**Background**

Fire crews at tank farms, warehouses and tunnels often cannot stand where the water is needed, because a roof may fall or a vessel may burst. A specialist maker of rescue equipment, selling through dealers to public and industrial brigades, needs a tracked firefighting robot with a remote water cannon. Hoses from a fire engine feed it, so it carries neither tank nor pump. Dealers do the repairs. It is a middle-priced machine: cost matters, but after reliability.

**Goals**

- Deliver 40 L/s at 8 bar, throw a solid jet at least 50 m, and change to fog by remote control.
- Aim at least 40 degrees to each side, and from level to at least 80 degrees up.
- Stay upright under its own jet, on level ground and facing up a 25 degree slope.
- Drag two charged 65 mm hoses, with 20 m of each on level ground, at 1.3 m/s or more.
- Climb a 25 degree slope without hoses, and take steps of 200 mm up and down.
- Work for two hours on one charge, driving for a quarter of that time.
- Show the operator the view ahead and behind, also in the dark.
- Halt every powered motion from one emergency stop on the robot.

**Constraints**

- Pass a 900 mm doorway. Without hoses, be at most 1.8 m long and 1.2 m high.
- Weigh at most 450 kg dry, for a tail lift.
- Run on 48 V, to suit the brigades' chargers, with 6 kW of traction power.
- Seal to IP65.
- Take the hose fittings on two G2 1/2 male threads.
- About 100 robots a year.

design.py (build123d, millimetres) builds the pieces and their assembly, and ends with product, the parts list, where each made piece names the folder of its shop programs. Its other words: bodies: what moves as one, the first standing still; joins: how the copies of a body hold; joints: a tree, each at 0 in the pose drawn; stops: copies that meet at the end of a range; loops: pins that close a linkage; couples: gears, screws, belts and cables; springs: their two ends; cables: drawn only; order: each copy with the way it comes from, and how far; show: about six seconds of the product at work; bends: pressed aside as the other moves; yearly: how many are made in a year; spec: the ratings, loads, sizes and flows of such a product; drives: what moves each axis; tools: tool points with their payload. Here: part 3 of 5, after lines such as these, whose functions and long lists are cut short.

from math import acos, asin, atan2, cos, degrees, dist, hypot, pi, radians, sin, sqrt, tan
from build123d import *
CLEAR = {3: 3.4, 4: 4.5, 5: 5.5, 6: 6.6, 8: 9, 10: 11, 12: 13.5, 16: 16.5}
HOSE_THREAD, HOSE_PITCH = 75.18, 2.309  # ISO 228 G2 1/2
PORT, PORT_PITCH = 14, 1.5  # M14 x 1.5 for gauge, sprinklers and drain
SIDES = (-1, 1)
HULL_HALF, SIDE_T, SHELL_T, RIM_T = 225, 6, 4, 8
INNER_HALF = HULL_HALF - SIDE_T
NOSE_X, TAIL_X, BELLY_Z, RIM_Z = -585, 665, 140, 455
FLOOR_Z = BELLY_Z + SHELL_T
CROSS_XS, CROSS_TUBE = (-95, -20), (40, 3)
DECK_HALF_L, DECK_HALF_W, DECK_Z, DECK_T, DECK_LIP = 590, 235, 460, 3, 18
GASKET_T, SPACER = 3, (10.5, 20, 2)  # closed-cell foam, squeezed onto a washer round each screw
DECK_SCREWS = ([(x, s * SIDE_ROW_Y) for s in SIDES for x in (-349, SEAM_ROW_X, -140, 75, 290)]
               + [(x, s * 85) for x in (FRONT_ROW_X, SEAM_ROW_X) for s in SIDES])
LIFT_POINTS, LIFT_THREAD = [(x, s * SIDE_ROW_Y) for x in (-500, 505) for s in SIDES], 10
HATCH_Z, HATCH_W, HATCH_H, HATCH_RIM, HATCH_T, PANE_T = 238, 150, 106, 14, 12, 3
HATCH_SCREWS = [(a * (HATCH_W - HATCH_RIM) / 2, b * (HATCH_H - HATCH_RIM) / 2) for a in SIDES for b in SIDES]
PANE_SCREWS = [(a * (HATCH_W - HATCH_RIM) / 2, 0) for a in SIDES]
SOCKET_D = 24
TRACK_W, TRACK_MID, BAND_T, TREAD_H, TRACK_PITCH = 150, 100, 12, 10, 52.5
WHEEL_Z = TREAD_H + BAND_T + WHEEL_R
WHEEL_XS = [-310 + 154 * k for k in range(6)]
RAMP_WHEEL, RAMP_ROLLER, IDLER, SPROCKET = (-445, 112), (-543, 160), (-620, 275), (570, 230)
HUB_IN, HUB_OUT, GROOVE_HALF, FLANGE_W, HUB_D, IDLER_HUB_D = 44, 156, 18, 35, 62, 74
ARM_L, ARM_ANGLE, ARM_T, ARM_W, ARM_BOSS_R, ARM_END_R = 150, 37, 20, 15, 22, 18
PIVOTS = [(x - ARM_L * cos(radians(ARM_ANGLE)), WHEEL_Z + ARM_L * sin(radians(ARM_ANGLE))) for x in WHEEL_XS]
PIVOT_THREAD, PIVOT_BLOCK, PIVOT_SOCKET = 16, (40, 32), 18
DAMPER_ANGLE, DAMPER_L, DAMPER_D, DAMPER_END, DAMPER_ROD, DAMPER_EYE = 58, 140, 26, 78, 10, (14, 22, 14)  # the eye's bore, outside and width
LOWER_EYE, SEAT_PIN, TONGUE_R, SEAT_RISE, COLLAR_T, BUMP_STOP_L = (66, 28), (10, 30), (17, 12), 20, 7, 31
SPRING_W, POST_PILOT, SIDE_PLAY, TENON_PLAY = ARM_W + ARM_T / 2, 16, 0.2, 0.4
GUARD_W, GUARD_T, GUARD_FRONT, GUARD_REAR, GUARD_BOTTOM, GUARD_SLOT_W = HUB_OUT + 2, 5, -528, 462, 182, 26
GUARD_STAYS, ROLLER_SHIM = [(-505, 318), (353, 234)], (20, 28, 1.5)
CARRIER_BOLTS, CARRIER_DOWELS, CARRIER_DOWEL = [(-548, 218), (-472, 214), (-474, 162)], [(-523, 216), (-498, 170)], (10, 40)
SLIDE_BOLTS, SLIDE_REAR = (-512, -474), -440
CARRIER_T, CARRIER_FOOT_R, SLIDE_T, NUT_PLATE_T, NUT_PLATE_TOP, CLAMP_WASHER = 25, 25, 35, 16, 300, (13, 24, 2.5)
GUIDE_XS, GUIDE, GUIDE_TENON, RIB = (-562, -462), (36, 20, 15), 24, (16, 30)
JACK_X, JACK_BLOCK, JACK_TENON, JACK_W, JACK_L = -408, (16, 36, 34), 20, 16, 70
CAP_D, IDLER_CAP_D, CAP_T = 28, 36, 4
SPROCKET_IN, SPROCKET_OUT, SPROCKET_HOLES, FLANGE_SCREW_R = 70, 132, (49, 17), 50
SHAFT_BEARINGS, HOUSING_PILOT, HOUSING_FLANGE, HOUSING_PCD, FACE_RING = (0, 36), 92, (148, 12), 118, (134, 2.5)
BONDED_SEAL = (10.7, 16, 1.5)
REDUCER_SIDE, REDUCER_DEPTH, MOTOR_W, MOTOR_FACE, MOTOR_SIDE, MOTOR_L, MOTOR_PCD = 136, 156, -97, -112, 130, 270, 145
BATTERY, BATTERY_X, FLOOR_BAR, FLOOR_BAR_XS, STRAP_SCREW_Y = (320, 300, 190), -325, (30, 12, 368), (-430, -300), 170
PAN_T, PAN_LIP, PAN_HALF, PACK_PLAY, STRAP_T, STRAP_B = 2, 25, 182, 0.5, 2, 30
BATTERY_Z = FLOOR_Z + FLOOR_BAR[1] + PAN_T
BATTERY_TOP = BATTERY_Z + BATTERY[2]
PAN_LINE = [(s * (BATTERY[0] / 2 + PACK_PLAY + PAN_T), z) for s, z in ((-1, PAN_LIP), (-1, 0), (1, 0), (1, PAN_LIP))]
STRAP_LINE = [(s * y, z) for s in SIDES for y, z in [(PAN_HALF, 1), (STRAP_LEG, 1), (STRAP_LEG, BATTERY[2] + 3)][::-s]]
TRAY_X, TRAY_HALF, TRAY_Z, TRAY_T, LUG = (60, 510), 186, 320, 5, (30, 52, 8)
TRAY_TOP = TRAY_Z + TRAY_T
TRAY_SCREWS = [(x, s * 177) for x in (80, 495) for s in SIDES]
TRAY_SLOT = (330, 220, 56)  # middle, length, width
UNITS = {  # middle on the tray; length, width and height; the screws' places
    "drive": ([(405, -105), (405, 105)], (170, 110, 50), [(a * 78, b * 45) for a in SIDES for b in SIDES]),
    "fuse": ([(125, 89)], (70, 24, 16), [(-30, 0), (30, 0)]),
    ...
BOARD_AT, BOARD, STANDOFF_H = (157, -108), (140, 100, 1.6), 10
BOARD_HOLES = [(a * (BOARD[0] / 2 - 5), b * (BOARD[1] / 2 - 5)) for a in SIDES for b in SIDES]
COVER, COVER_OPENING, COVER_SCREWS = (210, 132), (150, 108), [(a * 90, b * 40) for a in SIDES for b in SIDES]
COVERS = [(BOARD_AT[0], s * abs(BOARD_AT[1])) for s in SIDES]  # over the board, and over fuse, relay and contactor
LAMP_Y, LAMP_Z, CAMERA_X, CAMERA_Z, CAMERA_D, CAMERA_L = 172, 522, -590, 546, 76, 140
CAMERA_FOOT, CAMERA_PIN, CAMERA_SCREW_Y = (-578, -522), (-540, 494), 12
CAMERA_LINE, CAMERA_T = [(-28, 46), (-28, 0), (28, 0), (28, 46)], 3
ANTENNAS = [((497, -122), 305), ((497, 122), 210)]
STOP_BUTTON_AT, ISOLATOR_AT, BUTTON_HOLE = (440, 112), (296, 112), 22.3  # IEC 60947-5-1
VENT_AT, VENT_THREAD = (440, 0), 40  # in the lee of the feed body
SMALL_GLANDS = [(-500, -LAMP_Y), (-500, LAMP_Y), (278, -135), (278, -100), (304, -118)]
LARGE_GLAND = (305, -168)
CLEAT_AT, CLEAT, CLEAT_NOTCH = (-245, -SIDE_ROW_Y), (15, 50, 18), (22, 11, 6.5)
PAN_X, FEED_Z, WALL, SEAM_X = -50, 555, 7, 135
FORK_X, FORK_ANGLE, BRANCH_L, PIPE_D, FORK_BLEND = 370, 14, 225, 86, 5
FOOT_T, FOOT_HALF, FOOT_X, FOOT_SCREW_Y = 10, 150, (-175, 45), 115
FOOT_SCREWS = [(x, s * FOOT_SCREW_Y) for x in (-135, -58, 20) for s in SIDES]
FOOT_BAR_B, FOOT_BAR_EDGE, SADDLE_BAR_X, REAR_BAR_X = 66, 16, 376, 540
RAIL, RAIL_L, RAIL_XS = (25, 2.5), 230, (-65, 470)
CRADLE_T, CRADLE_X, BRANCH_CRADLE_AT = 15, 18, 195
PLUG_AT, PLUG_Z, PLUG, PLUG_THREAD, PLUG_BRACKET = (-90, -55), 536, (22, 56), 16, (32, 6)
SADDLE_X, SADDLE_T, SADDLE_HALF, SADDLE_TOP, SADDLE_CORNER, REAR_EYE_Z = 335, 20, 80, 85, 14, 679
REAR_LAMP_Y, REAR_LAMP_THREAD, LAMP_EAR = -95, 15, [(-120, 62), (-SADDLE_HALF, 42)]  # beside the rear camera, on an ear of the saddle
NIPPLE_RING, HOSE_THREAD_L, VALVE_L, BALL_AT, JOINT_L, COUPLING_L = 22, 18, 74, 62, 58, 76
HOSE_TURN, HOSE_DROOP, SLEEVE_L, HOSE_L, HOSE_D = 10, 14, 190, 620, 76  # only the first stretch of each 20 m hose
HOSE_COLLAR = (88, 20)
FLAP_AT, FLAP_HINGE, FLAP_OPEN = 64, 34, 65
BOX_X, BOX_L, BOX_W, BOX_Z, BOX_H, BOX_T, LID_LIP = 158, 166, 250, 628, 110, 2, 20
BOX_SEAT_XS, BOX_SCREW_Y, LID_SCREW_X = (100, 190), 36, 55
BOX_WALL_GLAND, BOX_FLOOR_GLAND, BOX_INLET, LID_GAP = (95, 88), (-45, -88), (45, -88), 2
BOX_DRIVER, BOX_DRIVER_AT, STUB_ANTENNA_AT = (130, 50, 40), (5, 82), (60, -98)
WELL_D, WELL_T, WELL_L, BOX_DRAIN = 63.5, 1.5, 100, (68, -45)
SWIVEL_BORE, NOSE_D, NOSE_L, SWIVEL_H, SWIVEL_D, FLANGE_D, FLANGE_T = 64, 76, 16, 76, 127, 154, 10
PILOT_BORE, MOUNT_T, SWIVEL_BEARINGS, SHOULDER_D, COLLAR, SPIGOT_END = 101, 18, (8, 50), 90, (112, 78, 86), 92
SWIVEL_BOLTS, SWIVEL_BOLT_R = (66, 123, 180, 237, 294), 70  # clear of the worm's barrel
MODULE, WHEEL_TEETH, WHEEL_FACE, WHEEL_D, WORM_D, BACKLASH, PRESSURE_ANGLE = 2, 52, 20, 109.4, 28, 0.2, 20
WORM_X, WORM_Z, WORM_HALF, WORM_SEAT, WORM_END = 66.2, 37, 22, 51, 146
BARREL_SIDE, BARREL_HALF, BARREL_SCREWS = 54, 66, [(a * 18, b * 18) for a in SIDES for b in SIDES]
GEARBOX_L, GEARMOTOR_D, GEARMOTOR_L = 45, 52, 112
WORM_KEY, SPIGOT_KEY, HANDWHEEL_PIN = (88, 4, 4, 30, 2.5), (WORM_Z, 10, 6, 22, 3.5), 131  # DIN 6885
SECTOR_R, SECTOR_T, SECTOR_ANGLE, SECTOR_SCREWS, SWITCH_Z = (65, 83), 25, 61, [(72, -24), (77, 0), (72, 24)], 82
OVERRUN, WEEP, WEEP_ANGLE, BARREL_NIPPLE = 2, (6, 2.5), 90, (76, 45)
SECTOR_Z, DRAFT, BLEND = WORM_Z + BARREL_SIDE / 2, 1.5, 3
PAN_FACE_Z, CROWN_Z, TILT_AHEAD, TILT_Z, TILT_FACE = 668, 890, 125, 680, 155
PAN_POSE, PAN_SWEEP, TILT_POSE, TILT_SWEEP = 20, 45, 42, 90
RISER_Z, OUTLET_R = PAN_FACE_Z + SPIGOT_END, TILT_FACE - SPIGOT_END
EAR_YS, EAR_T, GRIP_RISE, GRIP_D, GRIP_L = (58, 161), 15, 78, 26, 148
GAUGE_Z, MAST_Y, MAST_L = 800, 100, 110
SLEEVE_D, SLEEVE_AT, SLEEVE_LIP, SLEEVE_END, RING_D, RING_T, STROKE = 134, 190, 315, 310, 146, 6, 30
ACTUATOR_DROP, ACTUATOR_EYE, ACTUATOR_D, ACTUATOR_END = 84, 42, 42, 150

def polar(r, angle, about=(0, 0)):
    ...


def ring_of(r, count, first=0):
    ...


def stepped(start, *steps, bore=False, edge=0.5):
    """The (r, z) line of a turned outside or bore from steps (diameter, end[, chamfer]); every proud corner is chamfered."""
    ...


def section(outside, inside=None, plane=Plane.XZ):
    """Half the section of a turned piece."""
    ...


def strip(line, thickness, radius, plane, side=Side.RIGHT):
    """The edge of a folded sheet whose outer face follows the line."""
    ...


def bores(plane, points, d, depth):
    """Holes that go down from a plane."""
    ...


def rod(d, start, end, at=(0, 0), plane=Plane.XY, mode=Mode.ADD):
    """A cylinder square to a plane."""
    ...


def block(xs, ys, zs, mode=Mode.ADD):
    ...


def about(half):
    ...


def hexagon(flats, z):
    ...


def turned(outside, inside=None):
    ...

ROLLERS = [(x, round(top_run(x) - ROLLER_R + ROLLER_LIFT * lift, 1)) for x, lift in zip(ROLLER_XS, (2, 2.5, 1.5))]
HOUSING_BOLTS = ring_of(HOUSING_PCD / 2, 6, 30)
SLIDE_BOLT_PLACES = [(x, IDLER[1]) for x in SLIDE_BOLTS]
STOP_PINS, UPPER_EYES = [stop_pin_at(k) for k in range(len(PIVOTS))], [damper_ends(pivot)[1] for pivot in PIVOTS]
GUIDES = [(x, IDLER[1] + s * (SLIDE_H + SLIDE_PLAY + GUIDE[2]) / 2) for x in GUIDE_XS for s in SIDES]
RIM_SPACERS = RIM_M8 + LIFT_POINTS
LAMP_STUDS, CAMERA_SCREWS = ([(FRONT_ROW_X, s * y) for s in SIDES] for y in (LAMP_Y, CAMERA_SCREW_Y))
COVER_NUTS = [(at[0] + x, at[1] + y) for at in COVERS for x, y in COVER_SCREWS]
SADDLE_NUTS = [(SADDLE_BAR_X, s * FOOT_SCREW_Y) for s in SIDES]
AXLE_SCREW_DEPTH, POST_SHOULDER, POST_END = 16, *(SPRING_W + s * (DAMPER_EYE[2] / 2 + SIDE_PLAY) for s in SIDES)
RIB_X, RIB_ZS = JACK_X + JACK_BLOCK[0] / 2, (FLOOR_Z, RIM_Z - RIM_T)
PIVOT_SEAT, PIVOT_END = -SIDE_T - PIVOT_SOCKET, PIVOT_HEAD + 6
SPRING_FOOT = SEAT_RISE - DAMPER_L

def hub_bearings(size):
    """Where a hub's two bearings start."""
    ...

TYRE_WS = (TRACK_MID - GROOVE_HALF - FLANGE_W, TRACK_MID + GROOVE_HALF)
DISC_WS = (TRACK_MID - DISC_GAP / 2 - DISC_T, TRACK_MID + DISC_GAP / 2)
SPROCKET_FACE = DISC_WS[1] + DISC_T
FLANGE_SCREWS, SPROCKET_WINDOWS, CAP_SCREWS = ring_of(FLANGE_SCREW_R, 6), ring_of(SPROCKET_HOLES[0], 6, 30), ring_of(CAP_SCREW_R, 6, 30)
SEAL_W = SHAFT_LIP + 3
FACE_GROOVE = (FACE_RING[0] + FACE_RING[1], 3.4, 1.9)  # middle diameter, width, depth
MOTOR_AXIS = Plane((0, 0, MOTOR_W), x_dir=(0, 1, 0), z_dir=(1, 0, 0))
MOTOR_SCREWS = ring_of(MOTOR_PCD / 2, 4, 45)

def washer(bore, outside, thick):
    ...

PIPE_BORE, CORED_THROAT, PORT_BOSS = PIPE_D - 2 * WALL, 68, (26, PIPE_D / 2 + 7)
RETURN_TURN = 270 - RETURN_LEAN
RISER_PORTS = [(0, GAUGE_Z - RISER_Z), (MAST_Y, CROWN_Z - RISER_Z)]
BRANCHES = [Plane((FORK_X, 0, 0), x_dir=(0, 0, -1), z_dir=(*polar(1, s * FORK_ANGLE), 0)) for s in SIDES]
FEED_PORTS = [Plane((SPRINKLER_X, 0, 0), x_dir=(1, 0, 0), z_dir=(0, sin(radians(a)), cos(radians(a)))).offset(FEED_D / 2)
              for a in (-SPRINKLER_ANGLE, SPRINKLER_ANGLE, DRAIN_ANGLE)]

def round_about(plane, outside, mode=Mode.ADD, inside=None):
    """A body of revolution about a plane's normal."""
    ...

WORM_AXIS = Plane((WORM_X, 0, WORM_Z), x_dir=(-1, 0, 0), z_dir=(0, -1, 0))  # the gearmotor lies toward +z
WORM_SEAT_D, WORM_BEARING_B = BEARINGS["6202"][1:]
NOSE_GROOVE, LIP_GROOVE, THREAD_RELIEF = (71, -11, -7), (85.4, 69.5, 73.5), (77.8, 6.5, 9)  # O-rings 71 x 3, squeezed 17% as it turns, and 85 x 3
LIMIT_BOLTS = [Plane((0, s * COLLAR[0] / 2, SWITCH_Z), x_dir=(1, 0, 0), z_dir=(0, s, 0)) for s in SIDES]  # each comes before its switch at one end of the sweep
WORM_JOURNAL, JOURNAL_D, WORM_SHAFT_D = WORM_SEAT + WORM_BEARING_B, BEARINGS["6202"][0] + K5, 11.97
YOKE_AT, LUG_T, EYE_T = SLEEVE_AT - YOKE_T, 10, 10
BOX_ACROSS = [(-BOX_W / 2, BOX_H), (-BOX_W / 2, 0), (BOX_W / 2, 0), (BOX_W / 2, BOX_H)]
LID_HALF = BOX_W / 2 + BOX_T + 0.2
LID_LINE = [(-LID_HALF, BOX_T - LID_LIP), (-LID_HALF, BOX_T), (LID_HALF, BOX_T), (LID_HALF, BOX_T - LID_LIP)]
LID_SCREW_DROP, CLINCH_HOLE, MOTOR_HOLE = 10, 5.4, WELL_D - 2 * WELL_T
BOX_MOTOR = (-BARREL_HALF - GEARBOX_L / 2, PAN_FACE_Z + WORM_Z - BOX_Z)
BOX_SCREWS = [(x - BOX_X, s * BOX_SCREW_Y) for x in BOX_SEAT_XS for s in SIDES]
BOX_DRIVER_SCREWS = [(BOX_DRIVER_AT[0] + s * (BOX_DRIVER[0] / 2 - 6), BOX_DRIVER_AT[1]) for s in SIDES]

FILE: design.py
def make_control_box():
    """Floor and both sides; front and back are welded on all round."""
    with BuildPart() as box:
        extrude(strip(BOX_ACROSS, BOX_T, BOX_T, Plane.YZ, Side.LEFT), BOX_L / 2 - BOX_T, both=True)
        floor = Plane.XY.offset(BOX_T)
        bores(floor, BOX_SCREWS, CLEAR[6], BOX_T)
        bores(floor, BOX_DRIVER_SCREWS, CLINCH_HOLE, BOX_T)
        bores(floor, [BOX_INLET], 20.3, BOX_T)
        bores(floor, [BOX_FLOOR_GLAND, BOX_DRAIN], 12.3, BOX_T)
        bores(Plane.XZ.offset(BOX_W / 2), [(s * LID_SCREW_X, BOX_H + LID_GAP - LID_SCREW_DROP) for s in SIDES], CLINCH_HOLE, BOX_W)
    return box.part


def make_box_back():
    with BuildPart() as wall:
        with BuildSketch() as plate:
            Rectangle(BOX_W, BOX_H, align=(Align.CENTER, Align.MIN))
            fillet(plate.vertices().group_by(Axis.Y)[0], 2 * BOX_T)
        extrude(amount=BOX_T)
    return wall.part

def make_box_front():
    with BuildPart() as wall:
        add(make_box_back())
        bores(Plane.XY.offset(BOX_T), [BOX_MOTOR], MOTOR_HOLE, BOX_T)
        bores(Plane.XY.offset(BOX_T), [BOX_WALL_GLAND], 12.3, BOX_T)
    return wall.part


def make_motor_well():
    """Welded tight behind the box's front. The pan motor lies in it, outside the sealed room, with 4 mm all round for the error of castings and welds."""
    return washer(MOTOR_HOLE, WELL_D, WELL_L)


def make_well_end():
    return washer(12.3, WELL_D, BOX_T)


def make_box_lid():
    with BuildPart() as lid:
        extrude(strip(LID_LINE, BOX_T, BOX_T, Plane.YZ), BOX_L / 2 + 2, both=True)
        bores(Plane.XZ.offset(LID_HALF), [(s * LID_SCREW_X, -LID_SCREW_DROP) for s in SIDES], CLEAR[4], 2 * LID_HALF)
        bores(Plane.XY.offset(BOX_T), [STUB_ANTENNA_AT], 8.3, BOX_T)
    return lid.part


def make_lid_gasket():
    with BuildPart() as gasket:
        with BuildSketch():
            Rectangle(BOX_L + 2, BOX_W)
            RectangleRounded(BOX_L - 16, BOX_W - 18, 5, mode=Mode.SUBTRACT)
        extrude(amount=GASKET_T)
    return gasket.part


PAN_SCREWS = [(x - BATTERY_X, s * STRAP_SCREW_Y) for x in FLOOR_BAR_XS for s in SIDES]


def make_battery_tray():
    with BuildPart() as tray:
        extrude(strip(PAN_LINE, PAN_T, PAN_T, Plane.XZ, Side.LEFT), PAN_HALF, both=True)
        bores(Plane.XY.offset(PAN_T), PAN_SCREWS, CLEAR[8], PAN_T)
    return tray.part


def make_battery_strap():
    with BuildPart() as strap:
        with BuildSketch(Plane.YZ):
            with BuildLine():
                FilletPolyline(*STRAP_LINE, radius=1.5 * STRAP_T)
            trace(line_width=STRAP_T)
        extrude(amount=STRAP_B / 2, both=True)
        bores(Plane.XY.offset(STRAP_T), [(0, s * STRAP_SCREW_Y) for s in SIDES], CLEAR[8], STRAP_T)
    return strap.part


def make_strap_pad():
    with BuildPart() as pad:
        block(about(STRAP_B / 2), about(BATTERY[1] / 2 - 10), (0, GASKET_T))
    return pad.part


UNIT_SCREWS = [(x + a, y + b) for places, _, screws in UNITS.values() for x, y in places for a, b in screws]
STANDOFFS = [(BOARD_AT[0] + x, BOARD_AT[1] + y) for x, y in BOARD_HOLES]


def make_electronics_tray():
    with BuildPart() as tray:
        with BuildSketch():
            with Locations((sum(TRAY_X) / 2, 0)):
                RectangleRounded(TRAY_X[1] - TRAY_X[0], 2 * TRAY_HALF, 10)
            with Locations((TRAY_SLOT[0], 0)):
                RectangleRounded(*TRAY_SLOT[1:], 15, mode=Mode.SUBTRACT)
        extrude(amount=TRAY_T)
        top = Plane.XY.offset(TRAY_T)
        bores(top, TRAY_SCREWS, CLEAR[6], TRAY_T)
        bores(top, UNIT_SCREWS, 4, TRAY_T)
        bores(top, STANDOFFS, 3, TRAY_T)
    return tray.part


def make_controller_board():
    with BuildPart() as board:
        block(about(BOARD[0] / 2), about(BOARD[1] / 2), (0, BOARD[2]))
        bores(Plane.XY.offset(BOARD[2]), BOARD_HOLES, 3.2, BOARD[2])
    return board.part


def make_camera_bracket():
    with BuildPart() as bracket:
        extrude(strip(CAMERA_LINE, CAMERA_T, CAMERA_T, Plane.YZ.offset(CAMERA_FOOT[0]), Side.LEFT), CAMERA_FOOT[1] - CAMERA_FOOT[0], dir=(1, 0, 0))
        bores(Plane.XY.offset(CAMERA_T), CAMERA_SCREWS, CLEAR[6], CAMERA_T)
        bores(Plane.XZ.offset(30), [(CAMERA_PIN[0], CAMERA_PIN[1] - DECK_Z)], CLEAR[6], 60)
    return bracket.part


CLEAT_TOP = Plane((0, CLEAT[2], CLEAT[0] / 2), x_dir=(1, 0, 0), z_dir=(0, 1, 0))


def make_cable_cleat():
    thick, long, high = CLEAT
    with BuildPart() as cleat:
        with BuildSketch() as plate:
            with Locations((-13, 0)):
                Rectangle(long, high, align=(Align.MIN, Align.MIN))
            fillet(plate.vertices().group_by(Axis.Y)[-1], 5)
            with Locations((CLEAT_NOTCH[0], 0)):
                RectangleRounded(CLEAT_NOTCH[1], 2 * CLEAT_NOTCH[2], 3, mode=Mode.SUBTRACT)
        extrude(amount=thick)
        bores(CLEAT_TOP, [(0, 0)], CLEAR[8], high)
    return cleat.part


# ================================================================ bought units of the monitor
GEARBOX_END = BARREL_HALF + GEARBOX_L
GEARMOTOR_AXIS = Plane((0, 0, BARREL_HALF + GEARBOX_L / 2), x_dir=(0, 1, 0), z_dir=(-1, 0, 0))
GEARMOTOR_END, SWITCH_BOX, SWITCH_NOSE, SWITCH_TAIL = BARREL_SIDE / 2 + GEARMOTOR_L, (32, 25, 18), SECTOR_R[0] - SECTOR_R[1] - 2.5, 9


def make_gearbox():
    """The right-angle head of a gearmotor, with the terminal box of its limit switches."""
    with BuildPart() as case:
        with BuildSketch(Plane.XY.offset(BARREL_HALF)):
            RectangleRounded(BARREL_SIDE, BARREL_SIDE, 8)
        extrude(amount=GEARBOX_L)
        rod(WORM_SEAT_D - 0.1, WORM_JOURNAL, BARREL_HALF)
        block(about(SWITCH_BOX[0] / 2), (-BARREL_SIDE / 2 - SWITCH_BOX[1], -BARREL_SIDE / 2), (GEARBOX_END - SWITCH_BOX[2], GEARBOX_END))
        rod(29, WORM_JOURNAL, WORM_JOURNAL + 2, mode=Mode.SUBTRACT)
        rod(22.2, WORM_JOURNAL, GEARBOX_END, mode=Mode.SUBTRACT)
        rod(38.4, 77.8, 98.2, mode=Mode.SUBTRACT)
        bores(Plane.XY.offset(GEARBOX_END), BARREL_SCREWS, CLEAR[5], GEARBOX_L)
    return case.part


def make_gearmotor():
    with BuildPart() as motor:
        round_about(GEARMOTOR_AXIS, stepped(BARREL_SIDE / 2, (GEARMOTOR_D - 8, BARREL_SIDE / 2 + 5, 0), (GEARMOTOR_D, GEARMOTOR_END - 8, 2), (16, GEARMOTOR_END)))
    return motor.part


def make_gearmotor_output():
    with BuildPart() as output:
        rod(22, BARREL_HALF, GEARBOX_END + 2)
        rod(38, 78, 98)
        rod(12, BARREL_HALF, GEARBOX_END + 2, mode=Mode.SUBTRACT)
        block((0, 7.8), about(WORM_KEY[1] / 2), (BARREL_HALF, GEARBOX_END + 2), Mode.SUBTRACT)
    return output.part


def handwheel(d):
    rim = WORM_END - 3
    with BuildPart() as wheel:
        with Locations((0, 0, rim)):
            Torus(d / 2 - 8, 8)
        with BuildSketch(Plane.XY.offset(rim - 3)):
            with PolarLocations(d / 4 - 4, 3, 60):
                Rectangle(d / 2 - 8, 11)
        extrude(amount=6)
        rod(26, HANDWHEEL_PIN - 8, WORM_END + 3)
        rod(12, 0, WORM_END, mode=Mode.SUBTRACT)
        rod(4, -14, 14, (0, HANDWHEEL_PIN), Plane.YZ, Mode.SUBTRACT)
    return wheel.part


def make_proximity_switch():
    with BuildPart() as switch:
        rod(8, SWITCH_NOSE, SWITCH_TAIL)
        extrude(hexagon(13, 0), 4)
    return switch.part


def make_actuator():
    axis = Plane.XY.shift_origin((ACTUATOR_DROP, 0, 0))
    with BuildPart() as case:
        round_about(axis, stepped(ACTUATOR_EYE + 18, (ACTUATOR_D, ACTUATOR_END - 14, 2), (26, ACTUATOR_END, 1)))
        with BuildSketch(Plane.XZ.offset(-LUG_T / 2)):
            with Locations((ACTUATOR_DROP, ACTUATOR_EYE + 10)):
                SlotCenterToCenter(20, 24, rotation=90)
        extrude(amount=-EYE_T)
        rod(8.2, -30, 30, (ACTUATOR_DROP, ACTUATOR_EYE), Plane.XZ, Mode.SUBTRACT)
        rod(14.1, 125, ACTUATOR_END, plane=axis, mode=Mode.SUBTRACT)
        rod(20.2, 115 - STROKE, 125, plane=axis, mode=Mode.SUBTRACT)
    return case.part


def make_actuator_rod():
    with BuildPart() as ram:
        round_about(Plane.XY.shift_origin((ACTUATOR_DROP, 0, 0)), stepped(115, (20, 125, 0), (14, YOKE_AT, 0), (8, SLEEVE_AT + 12)))
    return ram.part


def port_fitting(flats, high):
    """A hexagon over an M14 x 1.5 stub."""
    rod(PORT, -9, 0)
    extrude(hexagon(flats, 0), high)


def make_gauge():
    with BuildPart() as gauge:
        port_fitting(17, 8)
        revolve(section(stepped(8, (50, 26), (53, 32, 1.5))), Axis.Z)
        rod(45, 30, 32, mode=Mode.SUBTRACT)
    return gauge.part


def make_sprinkler():
    with BuildPart() as head:
        port_fitting(19, 9)
        revolve(section([(7, 9), (4, 18), (4, 20), (11, 22), (11, 24)]), Axis.Z)
    return head.part


def make_drain_cock():
    with BuildPart() as cock:
        port_fitting(19, 24)
        rod(10, 24, 34)
        rod(8, 0, 18, (0, 13), Plane.YZ)
        block((15, 18), about(14), (9, 17))
    return cock.part


def make_drain_plug():
    with BuildPart() as plug:
        revolve(section(stepped(-9, (PORT, 0, 0), (22, 4), (32, 18, 2))), Axis.Z)
        bores(Plane.XY.offset(18), ring_of(17, 12), 5, 14)
    return plug.part


MAST_VALVE = Plane((0, 14, 32), x_dir=(1, 0, 0), z_dir=(0, 1, 0))


def make_mast_valve():
    with BuildPart() as valve:
        port_fitting(19, 18)
        block(about(11), (-12, 14), (18, 44))
        rod(8, -20, 0, (0, 32), Plane.YZ)
        block((-23, -20), (-30, 6), (27, 37))
        bores(MAST_VALVE, [(0, 0)], PORT, 14)
    return valve.part


def make_check_valve():
    rest = (-FLAP_HINGE + 24 * cos(radians(FLAP_OPEN)) - 5 * sin(radians(FLAP_OPEN)), FLAP_AT - 24 * sin(radians(FLAP_OPEN)) - 5 * cos(radians(FLAP_OPEN)))
    with BuildPart() as valve:
        revolve(section(stepped(0, (98, 22, 2), (92, 44), (98, 56, 2), (92, VALVE_L, 2), (HOSE_THREAD, VALVE_L + HOSE_THREAD_L, 1.5)),
                        stepped(0, (HOSE_THREAD, HOSE_THREAD_L), (84, FLAP_AT + 2), (54, VALVE_L + HOSE_THREAD_L), bore=True, edge=0)), Axis.Z)
        rod(6, -29, 29, rest, Plane.XZ)
        rod(4.1, -28, 28, (-FLAP_HINGE, FLAP_AT), Plane.XZ, Mode.SUBTRACT)
    return valve.part


def make_valve_flap():
    with BuildPart() as flap:
        rod(60, FLAP_AT - 2, FLAP_AT + 2)
        block((-FLAP_HINGE, -20), about(10), (FLAP_AT - 2, FLAP_AT + 2))
        rod(4, -27.5, 27.5, (-FLAP_HINGE, FLAP_AT), Plane.XZ)
    return flap.part


JOINT_BEND = degrees(acos(cos(radians(HOSE_TURN)) * cos(radians(HOSE_DROOP))))
JOINT_TAIL = Plane((0, 0, BALL_AT), x_dir=(cos(radians(JOINT_BEND)), 0, -sin(radians(JOINT_BEND))), z_dir=(sin(radians(JOINT_BEND)), 0, cos(radians(JOINT_BEND))))


def make_ball_joint():
    with BuildPart() as joint:
        revolve(section(stepped(0, (88, 20, 2), (76, 26), (86, 38, 2), (74, BALL_AT))), Axis.Z)
        with Locations((0, 0, BALL_AT)):
            Sphere(46)
        round_about(JOINT_TAIL, stepped(-8, (100, 16, 3), (84, 38, 2), (78, 44), (86, JOINT_L, 2), (HOSE_THREAD, JOINT_L + HOSE_THREAD_L, 1.5)))
        for a in range(0, 360, 90):
            with Locations(JOINT_TAIL), Locations((*polar(51, a), 4)):
                Cylinder(8, 20)
        rod(HOSE_THREAD, 0, HOSE_THREAD_L, mode=Mode.SUBTRACT)
        rod(56, 0, BALL_AT, mode=Mode.SUBTRACT)
        rod(56, 0, JOINT_L + HOSE_THREAD_L, plane=JOINT_TAIL, mode=Mode.SUBTRACT)
        with Locations((0, 0, BALL_AT)):
            Sphere(31, mode=Mode.SUBTRACT)
    return joint.part


# Machino 65, JIS B 9911: the hose's nose is pushed in behind three sprung claws, and the release ring lifts them.
HOSE_AT, COUPLING_NOSE, COUPLING_NECK, CLAW_ROOM, COUPLING_SEAL = COUPLING_L + 44, (68.5, 50, 75), 63.5, (88, 85), (76, 56, 64)


def make_inlet_coupling():
    nose, tip, hook = COUPLING_NOSE
    return turned(stepped(0, (90, COUPLING_L - 22, 2), (98, COUPLING_L + 12, 2), (106, COUPLING_L + 28, 2)),
                  stepped(0, (HOSE_THREAD, HOSE_THREAD_L), (58, tip), (nose + 0.5, COUPLING_SEAL[1]), COUPLING_SEAL[::2], (nose + 0.5, hook), CLAW_ROOM,
                          (nose + 0.5, COUPLING_L + 28), bore=True, edge=0))


def make_coupling_seal():
    outside, start, end = COUPLING_SEAL
    return turned(stepped(start, (outside, end), edge=0), stepped(start, (COUPLING_NOSE[0] - 1.2, end), bore=True))


def make_coupling_claw():
    (outside, end), hook = CLAW_ROOM, COUPLING_NOSE[2]
    with BuildPart() as claw:
        revolve(section([(outside / 2 - 4, hook), (outside / 2 - 4, end)], [(COUPLING_NECK / 2, hook), (COUPLING_NECK / 2, hook + 3), (COUPLING_NOSE[0] / 2 + 1, end)]), Axis.Z, 50)
    return claw.part


def make_hose_coupling():
    nose, tip, hook = COUPLING_NOSE
    return turned(stepped(tip, (nose, hook, 0.5), (COUPLING_NECK, HOSE_AT), (HOSE_D - 6, HOSE_AT + 60, 1)), stepped(tip, (58, HOSE_AT + 60), bore=True, edge=0))


def make_release_ring():
    start = CLAW_ROOM[1] + 1
    return turned(stepped(start, (COUPLING_NOSE[0], HOSE_AT - 6), (86, HOSE_AT, 1)), stepped(start, (COUPLING_NECK + 0.3, HOSE_AT), bore=True, edge=0))


def make_coupling_bumper():
    return turned(stepped(COUPLING_L - 6, (114, COUPLING_L + 12, 4)), [(49, COUPLING_L - 6), (49, COUPLING_L + 12)])


def make_hose():
    return turned(stepped(HOSE_AT, (HOSE_D, HOSE_AT + HOSE_L), edge=0), stepped(HOSE_AT, (HOSE_D - 6, HOSE_AT + HOSE_L), bore=True, edge=0))


def hose_cover(d, start, end, edge):
    return turned(stepped(HOSE_AT + start, (d, HOSE_AT + end), edge=edge), stepped(HOSE_AT + start, (HOSE_D, HOSE_AT + end), bore=True, edge=0))


def make_hose_collar():
    """It binds the hose onto its coupling's tail."""
    return hose_cover(HOSE_COLLAR[0], 0, HOSE_COLLAR[1], 2)


def make_hose_sleeve():
    return hose_cover(HOSE_D + 5, HOSE_COLLAR[1], SLEEVE_L, 0)


# ================================================================ bought electrics
TERMINALS = {  # x, y, diameter and height of each stud or plug on a unit's top
    "drive": [(-55, -20, 8, 14), (-55, 20, 8, 14), (-15, 0, 28, 10), (20, 0, 16, 10), (52, -18, 14, 10), (52, 18, 14, 10)],
    "fuse": [(-15, 0, 4, 6), (15, 0, 4, 6)],
    "contactor": [(-16, 0, 8, 14), (16, 0, 8, 14), (0, -20, 8, 6)],
    "resistor": [(-16, 0, 4, 6), (16, 0, 4, 6)],
    "relay": [(-6, -6, 4, 6), (6, -6, 4, 6), (0, 7, 8, 6)],
    "converter": [(-20, 15, 14, 8), (20, -15, 14, 8)],
    "receiver": [(-20, 0, 12, 8), (20, 0, 8, 10)],
    "video": [(0, -28, 10, 8), (0, -10, 10, 8), (0, 8, 10, 8), (0, 28, 8, 10)],
    "inclinometer": [(3, 0, 14, 10)],
}
DRIVER_PLUGS = (-40, -20, 0, 20, 40)  # tilt, spray, pan, antenna, supply
BATTERY_POSTS = [(95, 85, 8, 16), (95, 20, 8, 16), (95, -45, 20, 12)]  # plus, minus, charging plug
FUSE_BAR_T, FUSE_STUD = 5, (35, 25, 14)  # offset, foot and length of the main fuse's own stud
BATTERY_HANDLE, HANDLE_X, BOOT_T = (124, 40, 16), 60, 2  # a handle's length, height and width


def cased(size, screws, terminals):
    """An electric unit on a base plate."""
    long, wide, high = size
    with BuildPart() as unit:
        with BuildSketch():
            RectangleRounded(long, wide, 3)
        extrude(amount=3)
        with BuildSketch():
            RectangleRounded(2 * max(x for x, _ in screws) - 11, wide, 4)
        extrude(amount=high)
        bores(Plane.XY.offset(3), screws, CLEAR[4], 3)
        for x, y, d, rise in terminals:
            rod(d, high, high + rise, (x, y))
    return unit.part


def tray_unit(name):
    return cased(*UNITS[name][1:], TERMINALS[name])


def make_monitor_driver():
    return cased(BOX_DRIVER, [(s * (BOX_DRIVER[0] / 2 - 6), 0) for s in SIDES], [(x, 0, 12, 6) for x in DRIVER_PLUGS])


def make_battery():
    with BuildPart() as pack:
        with BuildSketch():
            RectangleRounded(*BATTERY[:2], 8)
        extrude(amount=BATTERY[2])
        fillet(pack.edges().filter_by(Plane.XY), 4)
        long, high, wide = BATTERY_HANDLE
        for s in SIDES:
            with BuildSketch(Plane.YZ.offset(s * HANDLE_X)):
                with Locations((0, BATTERY[2])):
                    RectangleRounded(long, 2 * high, 16)
                    RectangleRounded(long - 18, 2 * high - 18, 7, mode=Mode.SUBTRACT)
            extrude(amount=wide / 2, both=True)
        for x, y, d, rise in BATTERY_POSTS:
            rod(d, BATTERY[2], BATTERY[2] + rise, (x, y))
    return pack.part


def make_main_fuse():
    """A cube fuse on a bar that is bolted straight to the battery's plus post."""
    offset, foot, length = FUSE_STUD
    with BuildPart() as fuse:
        block(about(11), (-11, offset), (0, FUSE_BAR_T))
        block(about(11), (offset - 11, offset + 11), (0, foot))
        rod(8, foot, foot + length, (0, offset))
        bores(Plane.XY.offset(FUSE_BAR_T), [(0, 0)], 8.4, FUSE_BAR_T)
    return fuse.part


def make_fuse_boot():
    """It covers the plus post, the fuse and its stud; the lead leaves by a slot."""
    offset, foot, length = FUSE_STUD
    top, half = foot + length + BOOT_T, 10.8
    with BuildPart() as boot:
        block(about(half + BOOT_T), (-half - BOOT_T, offset + half + BOOT_T), (0, top + BOOT_T))
        fillet(boot.edges().filter_by_position(Axis.Z, 1, top + BOOT_T), 3)
        block(about(half), (-half, offset + half), (0, top), Mode.SUBTRACT)
        block((0, 2 * half), (offset - 5, offset + 5), (0, top - BOOT_T), Mode.SUBTRACT)
    return boot.part


def make_vent():
    """A membrane lets the hull breathe and keeps water out; it bursts if the cells give off gas."""
    with BuildPart() as vent:
        revolve(section(stepped(-12, (VENT_THREAD, 0), (VENT_THREAD + 8, 8), (VENT_THREAD + 14, 16, 2)), [(16, -12), (16, 12), (0, 12), (0, 16)]), Axis.Z)
        with BuildSketch(Plane.XY.offset(4)):
            with PolarLocations(VENT_THREAD / 2 + 2.5, 6):
                Rectangle(9, 12)
        extrude(amount=4, mode=Mode.SUBTRACT)
    return vent.part


def make_standoff():
    with BuildPart() as post:
        extrude(hexagon(5.5, 0), STANDOFF_H)
        rod(3, -5, 0)
        bores(Plane.XY.offset(STANDOFF_H), [(0, 0)], 3, 6)
    return post.part


LAMP_FACE, LAMP_TAIL = Plane((-34, 0, LAMP_Z - DECK_Z), x_dir=(0, 1, 0), z_dir=(1, 0, 0)), 30


def make_lamp():
    """A square work lamp with a finned back, in a stirrup on a stud."""
    with BuildPart() as lamp:
        with BuildSketch(LAMP_FACE):
            RectangleRounded(86, 72, 14)
        extrude(amount=28)
        with BuildSketch(LAMP_FACE.offset(28)):
            RectangleRounded(72, 60, 14)
        extrude(amount=14)
        with BuildSketch(Plane.XZ):
            with Locations((8, LAMP_Z - DECK_Z)):
                RectangleRounded(40, 58, 16)
        fin = extrude(amount=1.5, both=True)
        with Locations(*[(0, y, 0) for y in (-27, -18, -9, 9, 18, 27)]):
            add(fin)
        extrude(strip([(-24, 34), (-24, 0), (24, 0), (24, 34)], 4, 2, Plane.YZ.offset(-20), Side.LEFT), 34, dir=(1, 0, 0))
        rod(8, -14, 0)
        rod(14, 6, LAMP_TAIL, (0, LAMP_Z - DECK_Z), Plane.YZ)
        with BuildSketch(LAMP_FACE):
            RectangleRounded(68, 54, 9)
        extrude(amount=4, mode=Mode.SUBTRACT)
    return lamp.part


def make_lamp_lens():
    with BuildPart() as lens:
        with BuildSketch(LAMP_FACE.offset(1)):
            RectangleRounded(68, 54, 9)
        extrude(amount=3)
        with Locations(LAMP_FACE.offset(1)), GridLocations(20, 16, 3, 3):
            Cylinder(7, 2, mode=Mode.SUBTRACT)
    return lens.part


CAMERA_AXIS = Plane((CAMERA_X, 0, CAMERA_Z), x_dir=(0, 1, 0), z_dir=(1, 0, 0))


def make_camera():
    """A bullet camera under a sun shield."""
    half = CAMERA_L / 2
    with BuildPart() as camera:
        with BuildSketch(CAMERA_AXIS.offset(-half - 8)):
            Circle(CAMERA_D / 2 + 4)
            Circle(CAMERA_D / 2 - 1, mode=Mode.SUBTRACT)
            with Locations((0, -6)):
                Rectangle(100, 60, align=(Align.CENTER, Align.MAX), mode=Mode.SUBTRACT)
        extrude(amount=CAMERA_L)
        round_about(CAMERA_AXIS, stepped(-half, (CAMERA_D, half, 3), (14, half + 10)))
        block((CAMERA_PIN[0] - 12, CAMERA_PIN[0] + 12), about(CAMERA_LINE[-1][0] - 3), (CAMERA_PIN[1] - 10, CAMERA_Z - 36))
        block((CAMERA_PIN[0] - 12, CAMERA_PIN[0] + 12), about(12), (CAMERA_PIN[1], CAMERA_Z))
        rod(6, -30, 30, CAMERA_PIN, Plane.XZ, Mode.SUBTRACT)
        rod(30, -half, 3 - half, (0, 8), CAMERA_AXIS, Mode.SUBTRACT)
        for a in (205, 270, 335):
            rod(12, -half, 2 - half, polar(22, a), CAMERA_AXIS, Mode.SUBTRACT)
    return camera.part


def make_camera_glass():
    with BuildPart() as glass:
        rod(30, 1 - CAMERA_L / 2, 3 - CAMERA_L / 2, (0, 8), CAMERA_AXIS)
    return glass.part


REAR_EYE = Plane((0, 0, REAR_EYE_Z - FEED_Z - SADDLE_TOP), x_dir=(0, 1, 0), z_dir=(1, 0, 0))


def make_rear_camera():
    with BuildPart() as camera:
        with BuildSketch(REAR_EYE.offset(-16)):
            RectangleRounded(64, 58, 16)
        extrude(amount=58)
        fillet(camera.edges().group_by(Axis.X)[0], 15)
        fillet(camera.edges().group_by(Axis.X)[-1], 3)
        rod(20, 0, 14)
        rod(8, -9, 0)
        with BuildSketch(REAR_EYE.offset(39)):
            RectangleRounded(44, 40, 6)
        extrude(amount=3, mode=Mode.SUBTRACT)
    return camera.part


def make_rear_camera_glass():
    with BuildPart() as glass:
        with BuildSketch(REAR_EYE.offset(39)):
            RectangleRounded(44, 40, 6)
        extrude(amount=2)
    return glass.part


def antenna(height):
    return turned(stepped(-16, (16, 0), (26, 10, 2), (18, 40, 1), (14, height - 6, 0)))


def antenna_cap(height):
    return turned(stepped(height - 18, (21, height, 3)), [(7, height - 18), (7, height - 6), (0, height - 6), (0, height)])


def make_stub_antenna():
    return turned(stepped(-10, (8, 0), (13, 8, 1), (9, 52, 2)))


def make_cable_plug():
    """A round socket with its plug screwed on."""
    d, high = PLUG
    return turned(stepped(-PLUG_THREAD, (PLUG_THREAD, 0), (d, 4), (d - 4, 10), (d, 26, 1), (d - 3, high - 12, 1), (12, high, 2)))


def make_stop_button():
    return turned(stepped(-48, (20, -16), (22, 0, 0), (30, 8, 1), (20, 16), (40, 30, 4)))


def make_isolator():
    with BuildPart() as switch:
        revolve(section(stepped(-26, (58, 0, 2), (22, 16, 0), (20, 26, 1))), Axis.Z)
        block(about(9), about(3), (26, 44))
        for s in SIDES:
            rod(8, 0, s * 40, (0, -16), Plane.YZ)
    return switch.part


def make_charge_socket():
    return turned(stepped(-24, (SOCKET_D, 0), (SOCKET_D + 6, 3), (SOCKET_D, 9, 1)))


def make_box_drain():
    """It lets condensate out and keeps spray out."""
    with BuildPart() as plug:
        extrude(hexagon(15, 0), 8)
        rod(12, -8, 0)
        rod(6, -8, 6, mode=Mode.SUBTRACT)
        rod(2, -9, 9, (0, 5), Plane.XZ, Mode.SUBTRACT)
    return plug.part


def make_clinch_nut():
    return turned([(2.7, -0.9), (2.7, 0), (3.95, 0), (3.95, 2)], [(2, -0.9), (2, 2)])


def make_thumb_screw():
    return turned(stepped(-12, (5, 0), (16, 5, 1)))


# ================================================================ places
def outward(s, at, w=0, turn=0):
    """On side s of the hull, with z pointing away from it."""
    return Location(Plane((at[0], s * (HULL_HALF + w), at[1]), x_dir=(cos(radians(turn)), 0, sin(radians(turn))), z_dir=(0, s, 0)))


def inside(s, at):
    return outward(s, at, -SIDE_T) * FLIP


def beside(s, w, thick, at=(0, 0), turn=0):
    """A flat piece that lies from w to w + thick on either side."""
    return Location(Plane((at[0], s * (HULL_HALF + w) + (thick if s > 0 else 0), at[1]), x_dir=(cos(radians(turn)), 0, sin(radians(turn))), z_dir=(0, -1, 0)))


def on_damper(s, at):
    """At an upper eye, with z running up the damper."""
    return Location(Plane((at[0], s * (HULL_HALF + SPRING_W), at[1]), x_dir=(0, s, 0), z_dir=(cos(radians(DAMPER_ANGLE)), 0, sin(radians(DAMPER_ANGLE)))))


def across(x, y=0, z=FEED_Z):
    """An upright plate across the robot, with its thickness running rearward."""
    return Location(Plane((x, y, z), x_dir=(0, 1, 0), z_dir=(1, 0, 0)))


def spread(frames, points, z=0):
    return [frame * Pos(*p, z) for frame in frames for p in points]


def on_deck(points, z=0):
    return spread([Pos(0, 0, DECK_Z)], points, z)


def under_deck(points):
    return [at * FLIP for at in on_deck(points, -DECK_T)]


HERE, FLIP = Location(), Rot(180, 0, 0)
STATIONS = [(s, k) for s in SIDES for k in range(len(WHEEL_XS))]
ARMS, DAMPERS = [beside(s, ARM_W, ARM_T, PIVOTS[k], -ARM_ANGLE) for s, k in STATIONS], [on_damper(s, UPPER_EYES[k]) for s, k in STATIONS]
ARM_HUBS, RAMP_HUBS = [(s, (WHEEL_XS[k], WHEEL_Z)) for s, k in STATIONS], [(s, RAMP_WHEEL) for s in SIDES]
ROLLER_HUBS, IDLER_HUBS = [(s, RAMP_ROLLER) for s in SIDES] + [(s, at) for s in SIDES for at in ROLLERS], [(s, IDLER) for s in SIDES]
WHEEL_HUBS, SMALL_HUBS, LARGE_HUBS = ARM_HUBS + RAMP_HUBS, ARM_HUBS + ROLLER_HUBS, RAMP_HUBS + IDLER_HUBS
HUBS = SMALL_HUBS + LARGE_HUBS
POSTS_AT = ROLLER_HUBS[2:] + [(s, at) for s in SIDES for at in GUARD_STAYS]
WHEEL_CAPS, GUARD_CAPS = [outward(s, at, HUB_OUT) for s, at in ARM_HUBS + ROLLER_HUBS[:2]], [outward(s, at, GUARD_W + GUARD_T) for s, at in POSTS_AT]
DAMPER_CAPS = [outward(s, UPPER_EYES[k], POST_END) for s, k in STATIONS]
LAST = len(WHEEL_XS) - 1
JACKS = [across(JACK_X, s * (HULL_HALF + JACK_W), IDLER[1]) * Rot(0, 0, 90 - 90 * s) for s in SIDES]
FINALS = [outward(s, SPROCKET) for s in SIDES]
TAIL = across(TAIL_X, 0, HATCH_Z)
FEED = Pos(0, 0, FEED_Z)
INLETS = [FEED * Location(branch) for branch in BRANCHES]
VALVES = [at * Pos(0, 0, BRANCH_L + NIPPLE_RING) for at in INLETS]
JOINT_ROLL = degrees(atan2(sin(radians(HOSE_TURN)) * cos(radians(HOSE_DROOP)), sin(radians(HOSE_DROOP))))
BALLS = [at * Pos(0, 0, VALVE_L) * Rot(0, 0, -s * JOINT_ROLL) for s, at in zip(SIDES, VALVES)]
HOSES = [at * Location(JOINT_TAIL) * Pos(0, 0, JOINT_L) for at in BALLS]
PAN = Pos(PAN_X, 0, 0) * Rot(0, 0, -PAN_POSE)
SWIVELS = [Pos(PAN_X, 0, PAN_FACE_Z), PAN * Location(Plane((-TILT_AHEAD, TILT_FACE, TILT_Z), x_dir=(-1, 0, 0), z_dir=(0, -1, 0)))]
SWIVEL_TURNS = [-PAN_POSE, TILT_SWEEP / 2 - TILT_POSE]  # of each spigot from the middle of its range
ROTORS = [at * Rot(0, 0, turn) for at, turn in zip(SWIVELS, SWIVEL_TURNS)]
BARRELS = [at * Location(WORM_AXIS) for at in SWIVELS]
WORMS = [at * Rot(0, 0, turn * WHEEL_TEETH) for at, turn in zip(BARRELS, SWIVEL_TURNS)]
WORM_CAPS = [at * Pos(0, 0, -BARREL_HALF) * FLIP for at in BARRELS]
SECTORS = [at * Pos(0, 0, SECTOR_Z) for at in SWIVELS]
RISER = PAN * across(0, 0, RISER_Z)
RETURN = SWIVELS[1] * Rot(0, 0, RETURN_TURN) * Rot(90, 0, 0)
MAST_FOOT = RISER * Pos(*RISER_PORTS[1], PORT_BOSS[1])
EARS = [PAN * Location(Plane((0, y + EAR_T, CROWN_Z), x_dir=(1, 0, 0), z_dir=(0, -1, 0))) for y in EAR_YS]
NOZZLE = PAN * Pos(-TILT_AHEAD, 0, TILT_Z) * Rot(0, TILT_POSE - 90, 0) * Rot(0, 0, 180)
BOX = Pos(BOX_X, 0, BOX_Z)
BOX_FRONT = BOX * across(-BOX_L / 2, 0, 0)
WELL, DRAIN = BOX_FRONT * Pos(*BOX_MOTOR, BOX_T), BOX * Pos(*BOX_DRAIN) * FLIP
BOX_GLANDS = [BOX_FRONT * Pos(*BOX_WALL_GLAND) * FLIP, BOX * Pos(*BOX_FLOOR_GLAND) * FLIP, WELL * Pos(0, 0, WELL_L + BOX_T)]
LID = BOX * Pos(0, 0, BOX_H + LID_GAP)
LID_SCREWS = [LID * Location(Plane((a * LID_SCREW_X, s * LID_HALF, -LID_SCREW_DROP), z_dir=(0, s, 0))) for s in SIDES for a in SIDES]
STUB = LID * Pos(*STUB_ANTENNA_AT, BOX_T)
TRAY, PLUS_POST, ON_COVERS = Pos(0, 0, TRAY_TOP), Pos(BATTERY_X + BATTERY_POSTS[0][0], BATTERY_POSTS[0][1], BATTERY_TOP), on_deck(COVERS, SPACER[2])
SQUEEZE = GASKET_T - SPACER[2]
SADDLE = across(SADDLE_X)
REAR_CAMERA = Pos(SADDLE_X + SADDLE_T / 2, 0, FEED_Z + SADDLE_TOP)
REAR_LAMP = REAR_CAMERA * Pos(0, REAR_LAMP_Y, 0) * Rot(0, 0, 180)

PLACES = {
    "Hull shell": [HERE],
    "Hull side": [beside(s, -SIDE_T, SIDE_T) for s in SIDES],
    "Hull rim": [Pos(0, 0, RIM_Z - RIM_T)],
    "Crossmember": [Pos(x, 0, RIM_Z - RIM_T - CROSS_TUBE[0] / 2) * Rot(90, 0, 0) for x in CROSS_XS],
    "Floor bar": [Pos(x, 0, FLOOR_Z) for x in FLOOR_BAR_XS],
    "Tray lug": [Pos(x, INNER_HALF * y / abs(y), TRAY_Z - LUG[2]) * Rot(0, 0, 180 * (y > 0)) for x, y in TRAY_SCREWS],
    "Damper post": [outward(s, UPPER_EYES[k]) for s, k in STATIONS],
    "Stop pin": [outward(s, STOP_PINS[k]) for s, k in STATIONS],
    "Slide guide": [Pos(x, s * HULL_HALF, z - GUIDE[2] / 2) * Rot(0, 0, 90 - 90 * s) for s in SIDES for x, z in GUIDES],
    "Side rib": [Pos(RIB_X, s * (INNER_HALF - RIB[1] / 2), 0) for s in SIDES],
    "Jack block": JACKS,

    "Pivot block": [outward(s, PIVOTS[k], -SIDE_T - PIVOT_BLOCK[1], 90 + 90 * s) for s, k in STATIONS],
    "Nut plate": [beside(s, -SIDE_T - NUT_PLATE_T, NUT_PLATE_T) for s in SIDES],
    "Shaft housing": FINALS, "Drive shaft": FINALS, "Seal sleeve": FINALS, "Sprocket": FINALS, "Stub key": FINALS, "Sprocket key": FINALS,
    "Shaft bearing inner": [at * Pos(0, 0, w) for at in FINALS for w in SHAFT_BEARINGS],
    "Shaft seal": spread(FINALS, [(0, 0)], SEAL_W),
    "Housing O-ring": spread(FINALS, [(0, 0)], FACE_GROOVE[2] / 2),
    "Bonded washer": spread(FINALS, HOUSING_BOLTS, HOUSING_FLANGE[1]),
    "Housing screw": spread(FINALS, HOUSING_BOLTS, HOUSING_FLANGE[1] + BONDED_SEAL[2]),
    "Sprocket flange": spread(FINALS, [(0, 0)], DISC_WS[1]),
    "Flange screw": spread(FINALS, FLANGE_SCREWS, SPROCKET_FACE),
    "Sprocket cap": spread(FINALS, [(0, 0)], SPROCKET_OUT),
    "Sprocket cap screw": spread(FINALS, CAP_SCREWS, SPROCKET_OUT + 6),
    "Reducer": FINALS, "Reducer output": FINALS, "Reducer input": FINALS, "Motor": FINALS, "Motor rotor": FINALS,
    "Motor screw": [at * FLIP for at in spread([f * Location(MOTOR_AXIS) for f in FINALS], MOTOR_SCREWS, MOTOR_FACE - 12)],
    "Swing arm": ARMS,
    "Seat pin": spread(ARMS, [LOWER_EYE], (ARM_T - SEAT_PIN[1]) / 2),
    "Arm bush": [outward(s, PIVOTS[k]) for s, k in STATIONS],
    "Pivot pin": [outward(s, PIVOTS[k]) for s, k in STATIONS],
    "Grease nipple": [outward(s, PIVOTS[k], PIVOT_END) for s, k in STATIONS] + spread(SWIVELS, [BARREL_NIPPLE], SECTOR_Z),
    "Damper": DAMPERS, "Damper rod": DAMPERS, "Bump stop": DAMPERS, "Spring collar": DAMPERS,
    "Spring": [at * Pos(0, 0, SPRING_FOOT) for at, (_, k) in zip(DAMPERS, STATIONS) if k != LAST],
    "Rear spring": [at * Pos(0, 0, SPRING_FOOT) for at, (_, k) in zip(DAMPERS, STATIONS) if k == LAST],
    "Arm axle": [outward(*hub) for hub in ARM_HUBS],
    "Long axle": [outward(*hub) for hub in ROLLER_HUBS[:2]],
    "Road wheel": [outward(*hub) for hub in ARM_HUBS],
    **{name: [outward(*hub) for hub in RAMP_HUBS] for name in ("Ramp wheel", "Ramp axle")},
    "Tyre": [outward(*hub, w) for hub in WHEEL_HUBS for w in TYRE_WS],
    "Roller": [outward(*hub) for hub in ROLLER_HUBS],
    "Roller shim": [outward(*hub, GUARD_W - ROLLER_SHIM[2]) for hub in ROLLER_HUBS[2:]],
    "Wheel bearing inner": [outward(*hub, w) for hub in SMALL_HUBS for w in hub_bearings("6204")],
    "Bearing spacer": [outward(*hub) for hub in SMALL_HUBS],
    **{name: [outward(*hub) for hub in IDLER_HUBS] for name in ("Idler", "Idler axle")},
    "Idler spacer": [outward(*hub) for hub in LARGE_HUBS],
    "Idler bearing inner": [outward(*hub, w) for hub in LARGE_HUBS for w in hub_bearings("6206")],
    "Idler cap": [outward(*hub, HUB_OUT) for hub in LARGE_HUBS],
    "Idler screw": [outward(*hub, HUB_OUT + CAP_T) for hub in LARGE_HUBS],
    "Axle cap": WHEEL_CAPS + GUARD_CAPS + DAMPER_CAPS,
    "Axle screw": spread(WHEEL_CAPS + GUARD_CAPS, [(0, 0)], CAP_T),
    "Damper screw": spread(DAMPER_CAPS, [(0, 0)], CAP_T),  # its low head ends 3.4 inboard of the top rollers' hubs
    "Guard post": [outward(s, at) for s, at in POSTS_AT],
    "Post nut": [inside(s, at) for s, at in POSTS_AT],
    "Side guard": [beside(s, GUARD_W, GUARD_T) for s in SIDES],
    "Ramp carrier": [beside(s, 0, CARRIER_T) for s in SIDES],
    "Carrier dowel": [outward(s, at, -CARRIER_DOWEL[1] / 2) for s in SIDES for at in CARRIER_DOWELS],
    "Idler slide": [beside(s, 0, SLIDE_T, IDLER) for s in SIDES],
    "Clamp washer": [outward(s, at, w) for s in SIDES for points, w in ((CARRIER_BOLTS, CARRIER_T), (SLIDE_BOLT_PLACES, SLIDE_T)) for at in points],
    "Clamp bolt": [outward(s, at, CARRIER_T + CLAMP_WASHER[2]) for s in SIDES for at in CARRIER_BOLTS],
    "Slide bolt": [outward(s, at, SLIDE_T + CLAMP_WASHER[2]) for s in SIDES for at in SLIDE_BOLT_PLACES],
    "Jack bolt": spread(JACKS, [(0, 0)], SLIDE_REAR + JACK_L - JACK_X),
    "Jack nut": spread(JACKS, [(0, 0)], JACK_BLOCK[0]),
    "Track": [beside(s, TRACK_MID, 0) for s in SIDES],
    "Battery tray": [Pos(BATTERY_X, 0, BATTERY_Z - PAN_T)],
    "Battery": [Pos(BATTERY_X, 0, BATTERY_Z)],
    "Battery strap": [Pos(x, 0, BATTERY_Z) for x in FLOOR_BAR_XS],
    "Strap pad": [Pos(x, 0, BATTERY_TOP - SQUEEZE) for x in FLOOR_BAR_XS],
    "Main fuse": [PLUS_POST], "Fuse boot": [PLUS_POST], "Fuse nut": [PLUS_POST * Pos(0, 0, FUSE_BAR_T)],
    "Strap screw": spread([Pos(BATTERY_X, 0, BATTERY_Z)], PAN_SCREWS, STRAP_T),
    "Electronics tray": [Pos(0, 0, TRAY_Z)],
    "Tray screw": spread([TRAY], TRAY_SCREWS),
    **{piece: spread([TRAY], UNITS[unit][0]) for piece, unit in (("Servo drive", "drive"), ("Branch fuse", "fuse"), ("Contactor", "contactor"), ("Precharge resistor", "resistor"),
                                                                ("Precharge relay", "relay"), ("Converter", "converter"), ("Radio receiver", "receiver"), ("Video transmitter", "video"),
                                                                ("Inclinometer", "inclinometer"))},
    "Unit screw": spread([TRAY], UNIT_SCREWS, 3) + spread([BOX], BOX_DRIVER_SCREWS, BOX_T + 3),
    "Standoff": spread([TRAY], STANDOFFS),
    "Controller board": spread([TRAY], [BOARD_AT], STANDOFF_H),
    "Board screw": spread([TRAY], STANDOFFS, STANDOFF_H + BOARD[2]),
    "Charge socket": [TAIL], "Socket nut": [TAIL * Pos(0, 0, -SHELL_T) * FLIP],
    "Hatch frame": [TAIL], "Hatch screw": spread([TAIL], HATCH_SCREWS, HATCH_T),
    "Hatch pane": [TAIL * Pos(0, 0, HATCH_T)], "Thumb screw": spread([TAIL], PANE_SCREWS, HATCH_T + PANE_T),
    "Deck gasket": [Pos(0, 0, RIM_Z - SQUEEZE / 2)],
    "Spacer washer": spread([HERE], RIM_SPACERS, RIM_Z) + on_deck(COVER_NUTS),
    "Deck": [HERE], "Front deck": [HERE],
    "Board cover": ON_COVERS, "Cover gasket": on_deck(COVERS, -SQUEEZE / 2),
    "Deck screw": on_deck(DECK_SCREWS) + spread(ON_COVERS, COVER_SCREWS, DECK_T),
    "Corner screw": on_deck(LIFT_POINTS),
    "Weld nut": under_deck(SADDLE_NUTS + COVER_NUTS),
    "Small gland": on_deck(SMALL_GLANDS) + BOX_GLANDS,
    "Small gland nut": under_deck(SMALL_GLANDS) + [at * FLIP * Pos(0, 0, BOX_T) for at in [*BOX_GLANDS, DRAIN]],
    "Large gland": on_deck([LARGE_GLAND]) + [BOX * Pos(*BOX_INLET) * FLIP],
    "Large gland nut": under_deck([LARGE_GLAND]) + [BOX * Pos(*BOX_INLET, BOX_T)],
    "Stop button": on_deck([STOP_BUTTON_AT]), "Isolator": [Pos(*ISOLATOR_AT, DECK_Z - DECK_T) * Rot(0, 0, 90)],
    "Vent": on_deck([VENT_AT]), "Vent nut": under_deck([VENT_AT]),
    "Button nut": under_deck([STOP_BUTTON_AT]) + on_deck([ISOLATOR_AT]),
    "Video antenna": on_deck([ANTENNAS[0][0]]), "Video antenna cap": on_deck([ANTENNAS[0][0]]),
    "Radio antenna": on_deck([ANTENNAS[1][0]]), "Radio antenna cap": on_deck([ANTENNAS[1][0]]),
    "Antenna nut": under_deck([at for at, _ in ANTENNAS]),
    "Lamp": on_deck(LAMP_STUDS) + [REAR_LAMP], "Lamp nut": under_deck(LAMP_STUDS), "Camera nut": under_deck(CAMERA_SCREWS),
    "Camera bracket": on_deck([(0, 0)]), "Camera": [HERE], "Camera glass": [HERE],
    "Camera screw": on_deck(CAMERA_SCREWS, CAMERA_T) + [Location(Plane((CAMERA_PIN[0], s * CAMERA_LINE[-1][0], CAMERA_PIN[1]), z_dir=(0, s, 0))) for s in SIDES],
    "Cable cleat": [across(CLEAT_AT[0] - CLEAT[0] / 2, CLEAT_AT[1], DECK_Z)], "Cleat screw": on_deck([CLEAT_AT], CLEAT[2]),
    "Feed body": [FEED],
    "Base elbow": [SWIVELS[0] * Rot(90, 0, 0)],
    "Inlet nipple": spread(INLETS, [(0, 0)], BRANCH_L),
    "Saddle": [SADDLE], "Elbow cradle": [across(CRADLE_X)],
    "Front box seat": [across(BOX_SEAT_XS[0] - CRADLE_T / 2)], "Box seat": [across(BOX_SEAT_XS[1] - CRADLE_T / 2)],
    "Elbow keel": [Pos(PAN_X, CRADLE_T / 2, FEED_Z) * Rot(90, 0, 0)],
    "Plug bracket": [Pos(*PLUG_AT, PLUG_Z - PLUG_BRACKET[1])], "Cable plug": [Pos(*PLUG_AT, PLUG_Z)], "Plug nut": [Pos(*PLUG_AT, PLUG_Z - PLUG_BRACKET[1]) * FLIP],
    "Branch cradle": [at * Pos(0, 0, BRANCH_CRADLE_AT) * Rot(0, 0, 90) for at in INLETS],
    "Foot plate": on_deck([(0, 0)]),
    "Foot bar": [Pos(SADDLE_BAR_X, 0, DECK_Z) * Rot(0, 0, 180), Pos(REAR_BAR_X, 0, DECK_Z)],
    "Rail": [across(x, s * (FOOT_HALF + RAIL[0] / 2), DECK_Z + RAIL[0] / 2) for x in RAIL_XS for s in SIDES],
    "Foot screw": on_deck(FOOT_SCREWS + [(x, s * FOOT_SCREW_Y) for x in (SADDLE_BAR_X, REAR_BAR_X) for s in SIDES], FOOT_T),
    "Sprinkler": [FEED * Location(port) for port in FEED_PORTS[:2]] + [MAST_FOOT * Location(MAST_VALVE) * Pos(0, 0, MAST_L)],
    "Drain cock": [FEED * Location(FEED_PORTS[2])],
    "Check valve": VALVES, "Valve flap": VALVES, "Ball joint": BALLS,
    "Inlet coupling": HOSES, "Coupling seal": HOSES, "Coupling bumper": HOSES, "Hose coupling": HOSES, "Release ring": HOSES, "Hose": HOSES, "Hose collar": HOSES, "Hose sleeve": HOSES,
    "Coupling claw": [at * Rot(0, 0, a) for at in HOSES for a in range(0, 360, 120)],
    "Rear camera": [REAR_CAMERA], "Rear camera glass": [REAR_CAMERA],
    "Swivel housing": SWIVELS, "Wear sleeve": SWIVELS, "Spigot": ROTORS, "Worm wheel": ROTORS, "Wheel key": ROTORS, "Lock ring": ROTORS,
    "Swivel bearing inner": [at * Pos(0, 0, z) for at in SWIVELS for z in SWIVEL_BEARINGS],
    "Nose O-ring": spread(ROTORS, [(0, 0)], sum(NOSE_GROOVE[1:]) / 2),
    "Lip O-ring": spread(ROTORS, [(0, 0)], sum(LIP_GROOVE[1:]) / 2),
    "Limit bolt": [at * Location(face) for at in ROTORS for face in LIMIT_BOLTS],
    "Swivel screw": spread(SWIVELS, [polar(SWIVEL_BOLT_R, a) for a in SWIVEL_BOLTS], FLANGE_T),
    "Worm": WORMS, "Worm key": WORMS, "Gearmotor output": WORMS, "Pan handwheel": WORMS[:1], "Tilt handwheel": WORMS[1:],
    "Handwheel pin": [at * Pos(-13, 0, HANDWHEEL_PIN) * Rot(0, 90, 0) for at in WORMS],
